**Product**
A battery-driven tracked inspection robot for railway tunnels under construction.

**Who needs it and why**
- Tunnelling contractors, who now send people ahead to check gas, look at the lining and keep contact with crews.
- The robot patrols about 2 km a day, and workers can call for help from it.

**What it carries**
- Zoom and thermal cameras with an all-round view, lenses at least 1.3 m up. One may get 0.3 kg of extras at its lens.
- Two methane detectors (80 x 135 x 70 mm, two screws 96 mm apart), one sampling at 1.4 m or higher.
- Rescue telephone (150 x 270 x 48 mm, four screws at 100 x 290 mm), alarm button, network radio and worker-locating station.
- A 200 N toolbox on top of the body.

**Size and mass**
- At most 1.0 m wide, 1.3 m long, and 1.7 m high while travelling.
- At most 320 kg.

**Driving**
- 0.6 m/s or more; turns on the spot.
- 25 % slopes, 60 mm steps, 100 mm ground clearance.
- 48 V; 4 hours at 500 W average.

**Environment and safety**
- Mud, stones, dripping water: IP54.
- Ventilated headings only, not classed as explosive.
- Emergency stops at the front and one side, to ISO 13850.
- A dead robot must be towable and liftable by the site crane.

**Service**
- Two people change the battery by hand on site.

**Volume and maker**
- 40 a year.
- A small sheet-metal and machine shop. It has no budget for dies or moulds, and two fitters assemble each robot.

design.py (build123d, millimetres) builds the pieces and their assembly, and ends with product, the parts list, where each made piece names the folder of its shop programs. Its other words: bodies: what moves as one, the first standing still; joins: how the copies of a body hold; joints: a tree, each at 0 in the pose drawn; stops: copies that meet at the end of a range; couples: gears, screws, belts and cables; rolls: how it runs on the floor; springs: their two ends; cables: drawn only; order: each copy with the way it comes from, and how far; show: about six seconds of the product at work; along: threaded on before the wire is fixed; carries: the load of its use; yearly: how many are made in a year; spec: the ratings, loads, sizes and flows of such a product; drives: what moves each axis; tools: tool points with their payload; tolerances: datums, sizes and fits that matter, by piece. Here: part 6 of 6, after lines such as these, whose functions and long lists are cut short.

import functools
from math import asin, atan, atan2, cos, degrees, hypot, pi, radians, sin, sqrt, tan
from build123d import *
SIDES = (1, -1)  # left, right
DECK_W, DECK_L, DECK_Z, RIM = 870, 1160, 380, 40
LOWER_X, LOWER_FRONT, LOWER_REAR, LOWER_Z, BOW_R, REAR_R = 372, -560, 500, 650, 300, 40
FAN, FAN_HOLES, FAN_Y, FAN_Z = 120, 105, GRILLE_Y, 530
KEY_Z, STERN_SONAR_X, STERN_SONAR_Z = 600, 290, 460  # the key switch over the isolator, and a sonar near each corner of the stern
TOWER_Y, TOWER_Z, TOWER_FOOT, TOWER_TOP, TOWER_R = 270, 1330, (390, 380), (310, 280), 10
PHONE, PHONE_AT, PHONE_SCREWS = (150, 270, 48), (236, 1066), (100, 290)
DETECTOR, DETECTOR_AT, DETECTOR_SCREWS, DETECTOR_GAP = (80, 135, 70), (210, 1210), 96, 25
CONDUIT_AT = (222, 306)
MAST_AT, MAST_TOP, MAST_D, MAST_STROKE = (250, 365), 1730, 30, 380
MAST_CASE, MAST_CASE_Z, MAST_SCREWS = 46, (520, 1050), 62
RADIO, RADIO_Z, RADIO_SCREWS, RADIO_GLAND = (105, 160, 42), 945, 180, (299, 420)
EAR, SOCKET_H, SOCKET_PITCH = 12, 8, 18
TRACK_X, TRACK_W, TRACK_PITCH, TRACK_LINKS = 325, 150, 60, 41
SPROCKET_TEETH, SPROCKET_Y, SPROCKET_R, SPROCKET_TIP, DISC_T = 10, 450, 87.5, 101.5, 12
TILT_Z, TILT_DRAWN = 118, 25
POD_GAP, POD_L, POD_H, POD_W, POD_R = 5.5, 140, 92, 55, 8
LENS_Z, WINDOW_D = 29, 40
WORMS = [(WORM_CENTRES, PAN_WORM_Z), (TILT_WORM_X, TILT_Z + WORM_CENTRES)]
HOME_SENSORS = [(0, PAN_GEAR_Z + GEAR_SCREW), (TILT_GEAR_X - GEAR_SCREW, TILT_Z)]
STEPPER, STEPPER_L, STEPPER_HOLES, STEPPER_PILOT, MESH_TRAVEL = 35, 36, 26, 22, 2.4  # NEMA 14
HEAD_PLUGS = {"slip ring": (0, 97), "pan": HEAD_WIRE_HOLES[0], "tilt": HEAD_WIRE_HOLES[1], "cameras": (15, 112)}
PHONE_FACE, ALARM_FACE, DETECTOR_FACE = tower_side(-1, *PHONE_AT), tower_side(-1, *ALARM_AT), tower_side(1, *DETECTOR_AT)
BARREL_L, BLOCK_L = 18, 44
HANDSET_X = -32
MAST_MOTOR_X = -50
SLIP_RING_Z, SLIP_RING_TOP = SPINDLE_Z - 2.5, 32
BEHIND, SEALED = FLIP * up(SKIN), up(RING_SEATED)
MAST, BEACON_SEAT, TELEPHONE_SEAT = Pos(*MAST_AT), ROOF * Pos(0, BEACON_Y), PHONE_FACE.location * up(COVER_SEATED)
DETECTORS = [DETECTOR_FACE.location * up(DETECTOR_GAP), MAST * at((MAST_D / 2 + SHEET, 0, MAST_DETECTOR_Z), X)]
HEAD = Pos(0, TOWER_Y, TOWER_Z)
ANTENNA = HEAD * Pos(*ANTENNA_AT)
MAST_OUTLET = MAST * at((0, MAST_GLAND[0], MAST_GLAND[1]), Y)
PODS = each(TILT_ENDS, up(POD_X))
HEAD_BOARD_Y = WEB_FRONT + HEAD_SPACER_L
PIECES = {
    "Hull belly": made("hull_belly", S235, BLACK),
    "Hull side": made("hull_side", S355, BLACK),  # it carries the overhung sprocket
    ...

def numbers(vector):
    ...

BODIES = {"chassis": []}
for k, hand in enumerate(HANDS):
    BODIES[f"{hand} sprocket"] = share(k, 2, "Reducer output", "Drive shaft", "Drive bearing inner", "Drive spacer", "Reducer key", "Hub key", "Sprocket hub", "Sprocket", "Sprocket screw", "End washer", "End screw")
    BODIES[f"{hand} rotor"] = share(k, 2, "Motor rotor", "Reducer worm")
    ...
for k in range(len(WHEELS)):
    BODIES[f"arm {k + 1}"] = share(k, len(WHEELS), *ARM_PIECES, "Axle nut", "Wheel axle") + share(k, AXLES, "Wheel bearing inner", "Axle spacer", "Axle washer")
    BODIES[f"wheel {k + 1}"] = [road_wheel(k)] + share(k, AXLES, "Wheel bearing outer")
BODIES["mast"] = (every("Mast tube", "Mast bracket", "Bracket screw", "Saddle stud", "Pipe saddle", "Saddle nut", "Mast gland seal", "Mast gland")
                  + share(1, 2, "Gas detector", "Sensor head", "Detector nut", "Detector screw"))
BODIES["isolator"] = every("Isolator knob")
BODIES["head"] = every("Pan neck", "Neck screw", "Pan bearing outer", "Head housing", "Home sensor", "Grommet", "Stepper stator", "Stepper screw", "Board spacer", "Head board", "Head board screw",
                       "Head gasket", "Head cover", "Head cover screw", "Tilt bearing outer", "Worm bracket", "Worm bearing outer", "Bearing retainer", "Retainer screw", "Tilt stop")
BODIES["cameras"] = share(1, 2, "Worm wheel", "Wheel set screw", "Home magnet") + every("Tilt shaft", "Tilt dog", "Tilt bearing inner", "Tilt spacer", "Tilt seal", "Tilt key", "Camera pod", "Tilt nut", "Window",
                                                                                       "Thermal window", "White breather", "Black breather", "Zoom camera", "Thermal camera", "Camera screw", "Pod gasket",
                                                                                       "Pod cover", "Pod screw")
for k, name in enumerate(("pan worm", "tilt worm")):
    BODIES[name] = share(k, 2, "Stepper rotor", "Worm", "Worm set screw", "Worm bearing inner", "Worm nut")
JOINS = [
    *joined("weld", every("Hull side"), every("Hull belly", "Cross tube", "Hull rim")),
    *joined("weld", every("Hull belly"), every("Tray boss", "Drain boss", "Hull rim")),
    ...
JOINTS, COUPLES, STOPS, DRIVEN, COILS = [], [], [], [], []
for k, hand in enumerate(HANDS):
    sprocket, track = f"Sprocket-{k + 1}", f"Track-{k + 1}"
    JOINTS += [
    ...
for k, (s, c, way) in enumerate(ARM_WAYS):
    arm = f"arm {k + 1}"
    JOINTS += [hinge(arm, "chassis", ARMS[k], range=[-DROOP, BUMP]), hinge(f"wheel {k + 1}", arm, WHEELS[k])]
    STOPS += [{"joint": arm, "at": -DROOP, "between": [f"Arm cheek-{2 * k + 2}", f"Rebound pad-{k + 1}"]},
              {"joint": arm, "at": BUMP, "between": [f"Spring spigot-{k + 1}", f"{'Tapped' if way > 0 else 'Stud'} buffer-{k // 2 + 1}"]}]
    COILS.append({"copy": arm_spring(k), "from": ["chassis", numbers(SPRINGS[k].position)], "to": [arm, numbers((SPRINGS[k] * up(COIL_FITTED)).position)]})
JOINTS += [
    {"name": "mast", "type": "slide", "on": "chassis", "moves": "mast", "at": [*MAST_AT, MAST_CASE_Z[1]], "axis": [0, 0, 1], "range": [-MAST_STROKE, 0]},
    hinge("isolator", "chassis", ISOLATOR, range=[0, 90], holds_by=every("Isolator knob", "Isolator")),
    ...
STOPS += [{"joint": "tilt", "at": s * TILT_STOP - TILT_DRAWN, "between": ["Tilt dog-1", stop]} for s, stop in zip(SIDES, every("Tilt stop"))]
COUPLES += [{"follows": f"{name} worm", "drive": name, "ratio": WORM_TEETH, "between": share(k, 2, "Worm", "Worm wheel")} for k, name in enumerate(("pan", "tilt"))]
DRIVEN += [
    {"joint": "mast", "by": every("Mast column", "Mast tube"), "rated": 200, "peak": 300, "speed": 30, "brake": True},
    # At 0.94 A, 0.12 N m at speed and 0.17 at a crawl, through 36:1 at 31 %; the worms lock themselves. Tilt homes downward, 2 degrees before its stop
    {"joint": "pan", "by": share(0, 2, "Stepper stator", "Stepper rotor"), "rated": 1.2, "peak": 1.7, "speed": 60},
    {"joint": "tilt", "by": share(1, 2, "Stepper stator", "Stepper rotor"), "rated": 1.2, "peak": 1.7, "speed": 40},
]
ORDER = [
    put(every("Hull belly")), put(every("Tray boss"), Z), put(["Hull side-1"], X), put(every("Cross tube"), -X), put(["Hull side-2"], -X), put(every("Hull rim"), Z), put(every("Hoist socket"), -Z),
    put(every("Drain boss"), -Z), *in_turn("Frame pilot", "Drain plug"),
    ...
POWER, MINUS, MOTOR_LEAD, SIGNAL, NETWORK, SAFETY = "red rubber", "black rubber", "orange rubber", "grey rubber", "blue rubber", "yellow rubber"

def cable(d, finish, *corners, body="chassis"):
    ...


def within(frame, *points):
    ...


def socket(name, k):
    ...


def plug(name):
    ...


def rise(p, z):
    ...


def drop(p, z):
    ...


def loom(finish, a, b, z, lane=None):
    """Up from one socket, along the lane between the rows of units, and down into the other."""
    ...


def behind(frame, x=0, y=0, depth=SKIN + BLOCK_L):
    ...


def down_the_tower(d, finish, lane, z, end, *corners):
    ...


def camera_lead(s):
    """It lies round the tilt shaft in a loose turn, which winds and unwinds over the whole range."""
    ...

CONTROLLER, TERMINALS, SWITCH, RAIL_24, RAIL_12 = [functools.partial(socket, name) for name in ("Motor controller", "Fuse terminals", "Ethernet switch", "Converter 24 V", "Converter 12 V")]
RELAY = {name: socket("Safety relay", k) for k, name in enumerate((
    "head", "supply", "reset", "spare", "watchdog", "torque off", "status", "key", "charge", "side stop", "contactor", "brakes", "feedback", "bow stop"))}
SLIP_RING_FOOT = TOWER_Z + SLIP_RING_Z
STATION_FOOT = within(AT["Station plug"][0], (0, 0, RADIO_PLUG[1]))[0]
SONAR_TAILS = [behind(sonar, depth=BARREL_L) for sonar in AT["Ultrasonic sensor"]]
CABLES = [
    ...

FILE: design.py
    cable(4, SIGNAL, SONAR_TAILS[1], *[(x, 464, STERN_SONAR_Z) for x in (STERN_SONAR_X, plug("left sonar").X)], *drop(plug("left sonar"), STERN_SONAR_Z)),
    cable(4, SIGNAL, SONAR_TAILS[2], *[(-STERN_SONAR_X, 464, z) for z in (STERN_SONAR_Z, 395)], (202, 464, 395), (202, 464, 445), (202, plug("right sonar").Y, 445), *drop(plug("right sonar"), 445)),
    cable(3, SIGNAL, *rise(Vector(LOWER_X - 14, FAN_Y - 40, FAN_Z + FAN / 2), 620), *drop(plug("fan"), 620)),
    cable(4, MOTOR_LEAD, *rise(Vector(MAST_AT[0] + MAST_MOTOR_X, MAST_AT[1], MAST_CASE_Z[0] + 145), 700), *drop(plug("mast"), 700)),
    cable(4, SIGNAL, (225, MAST_AT[1] - MAST_CASE / 2, 540), (225, 290, 540), *drop(plug("mast gas"), 540)),
    cable(4, SIGNAL, (205, MAST_AT[1] - MAST_CASE / 2, 530), (205, 300, 530), *drop(plug("mast height"), 530)),
    cable(4, MINUS, *within(MAST_OUTLET, (0, 0, -10), (0, 0, 45), (57, -38, 45)),
          *drop(within(DETECTORS[1], (0, DETECTOR[1] / 2 + SOCKET_H, DETECTOR[2] / 2))[0], MAST_TOP + 16), body="mast"),
    cable(8, "#5a2a1c rubber", *rise(plug("tower gas"), 740), (*CONDUIT_AT, 740), (*CONDUIT_AT, 900),
          *within(DETECTORS[0], (90, -100, 20), (90, 112, 35), (0, 112, 35), (0, DETECTOR[1] / 2 + SOCKET_H, 35))),
    down_the_tower(3, SIGNAL, 1, 760, plug("alarm"), *within(ALARM_FACE.location * SEALED, (0, 0, -BARREL_L), (0, 0, -70)), (-20, 150, 1280)),
    down_the_tower(5, NETWORK, 0, 660, SWITCH(3), *within(TELEPHONE_SEAT, (0, 0, 0), (0, 0, -50)), (-110, 190, 1280), (-30, 140, 1280)),
    cable(7, MINUS, *within(TELEPHONE_SEAT, (HANDSET_X, -98, PHONE[2] + 8), (HANDSET_X, -228, PHONE[2] + 8), (24, -228, 24), (24, -PHONE[1] / 2, 24))),
    *(down_the_tower(d, finish, lane, z, end, *rise(Vector(5 * lane - 15, TOWER_Y, SLIP_RING_FOOT), 1285), (5 * lane - 12.5, 145, 1285))
      for d, finish, lane, z, end in [(5, NETWORK, 2, 680, SWITCH(2)), (5, NETWORK, 3, 640, SWITCH(6)), (4, POWER, 4, 590, socket("Camera fuse", 2))]),
    down_the_tower(4, MINUS, 5, 610, socket("Locating station", 2), *rise(behind(ANTENNA * SEALED, depth=BARREL_L), 1272), (12.5, 200, 1272), (12.5, 145, 1272)),
    loom(SAFETY, socket("Camera fuse", 1), RELAY["head"], 512),
    loom(POWER, RAIL_12(3), socket("Camera fuse", 0), 570),
    loom(SIGNAL, plug("computer"), socket("Camera fuse", 2), 508),
    cable(6, NETWORK, STATION_FOOT, (*RADIO_GLAND, 780), (RADIO_GLAND[0], 403, 740), (RADIO_GLAND[0], 403, 590), (140, 403, 590), *drop(SWITCH(5), 590)),
    *(cable(d, finish, *within(HEAD, *points), body="head") for d, finish, points in [
        (3, NETWORK, [(0, 0, SLIP_RING_TOP), (0, 0, HEAD_PLUGS["slip ring"][1]), (0, HEAD_BOARD_Y, HEAD_PLUGS["slip ring"][1])]),
        (2.5, MOTOR_LEAD, [(WORMS[0][0] - STEPPER / 2, -44, 82), (-18, -44, 82), (-18, HEAD_BOARD_Y, 82)]),
        (2.5, MOTOR_LEAD, [(WORMS[1][0] + STEPPER / 2, -44, 142), (16, -44, 142), (16, HEAD_BOARD_Y, 142)]),
        (2, SIGNAL, [(0, -38, HOME_SENSORS[0][1]), (0, -48, HOME_SENSORS[0][1]), (-23, -48, HOME_SENSORS[0][1]), (-23, -48, 82), (-23, HEAD_BOARD_Y, 82)]),
        (2, SIGNAL, [(HOME_SENSORS[1][0], -38, TILT_Z), (HOME_SENSORS[1][0], -48, TILT_Z), (21, -48, TILT_Z), (21, -48, 142), (21, HEAD_BOARD_Y, 142)]),
    ]),
    *(camera_lead(s) for s in SIDES),
]

product = {
    "name": "Tracked tunnel inspection robot",
    "yearly": 40,
    "pieces": PIECES,
    "bodies": BODIES,
    "joins": JOINS,
    "tolerances": {"together": [["Pan base", "Pan spindle"]]},  # the dowel's hole is drilled and reamed 3 H7 through both, once the spindle is pressed home; they stay a pair
    "joints": JOINTS,
    "stops": STOPS,
    "couples": COUPLES,
    "springs": COILS,
    "drives": DRIVEN,
    "tools": [{"on": "Camera pod-1", "at": numbers((PODS[0] * Pos(POD_L / 2, 0, LENS_Z)).position), "payload_kg": 0.3}],
    "cables": CABLES,
    "order": ORDER,
    "rolls": {"along": [0, -1, 0], "wheels": []},  # it runs on its two driven tracks, and no wheel touches the floor
    "show": [
        {"move": {"mast": -MAST_STROKE, "pan": -180, "tilt": -TILT_DRAWN}, "seconds": 1.5},
        {"move": {"left sprocket": 360, "right sprocket": 360, "roll": SPROCKET_TEETH * TRACK_PITCH}, "seconds": 2, "steady": True},
        {"move": {"mast": 0, "pan": -90, "tilt": 40}, "seconds": 1.5},
        {"move": {"pan": 0, "tilt": 0}, "seconds": 1},
    ],
    "carries": [{"on": ["Lid-1"], "newtons": 200}],
    "spec": {
        "grams": 250000,
        "size": [DECK_W, DECK_L, MAST_TOP + 5],
        "volts": 48, "watts": 500, "run_hours": 4, "ip": 54,
    },
}
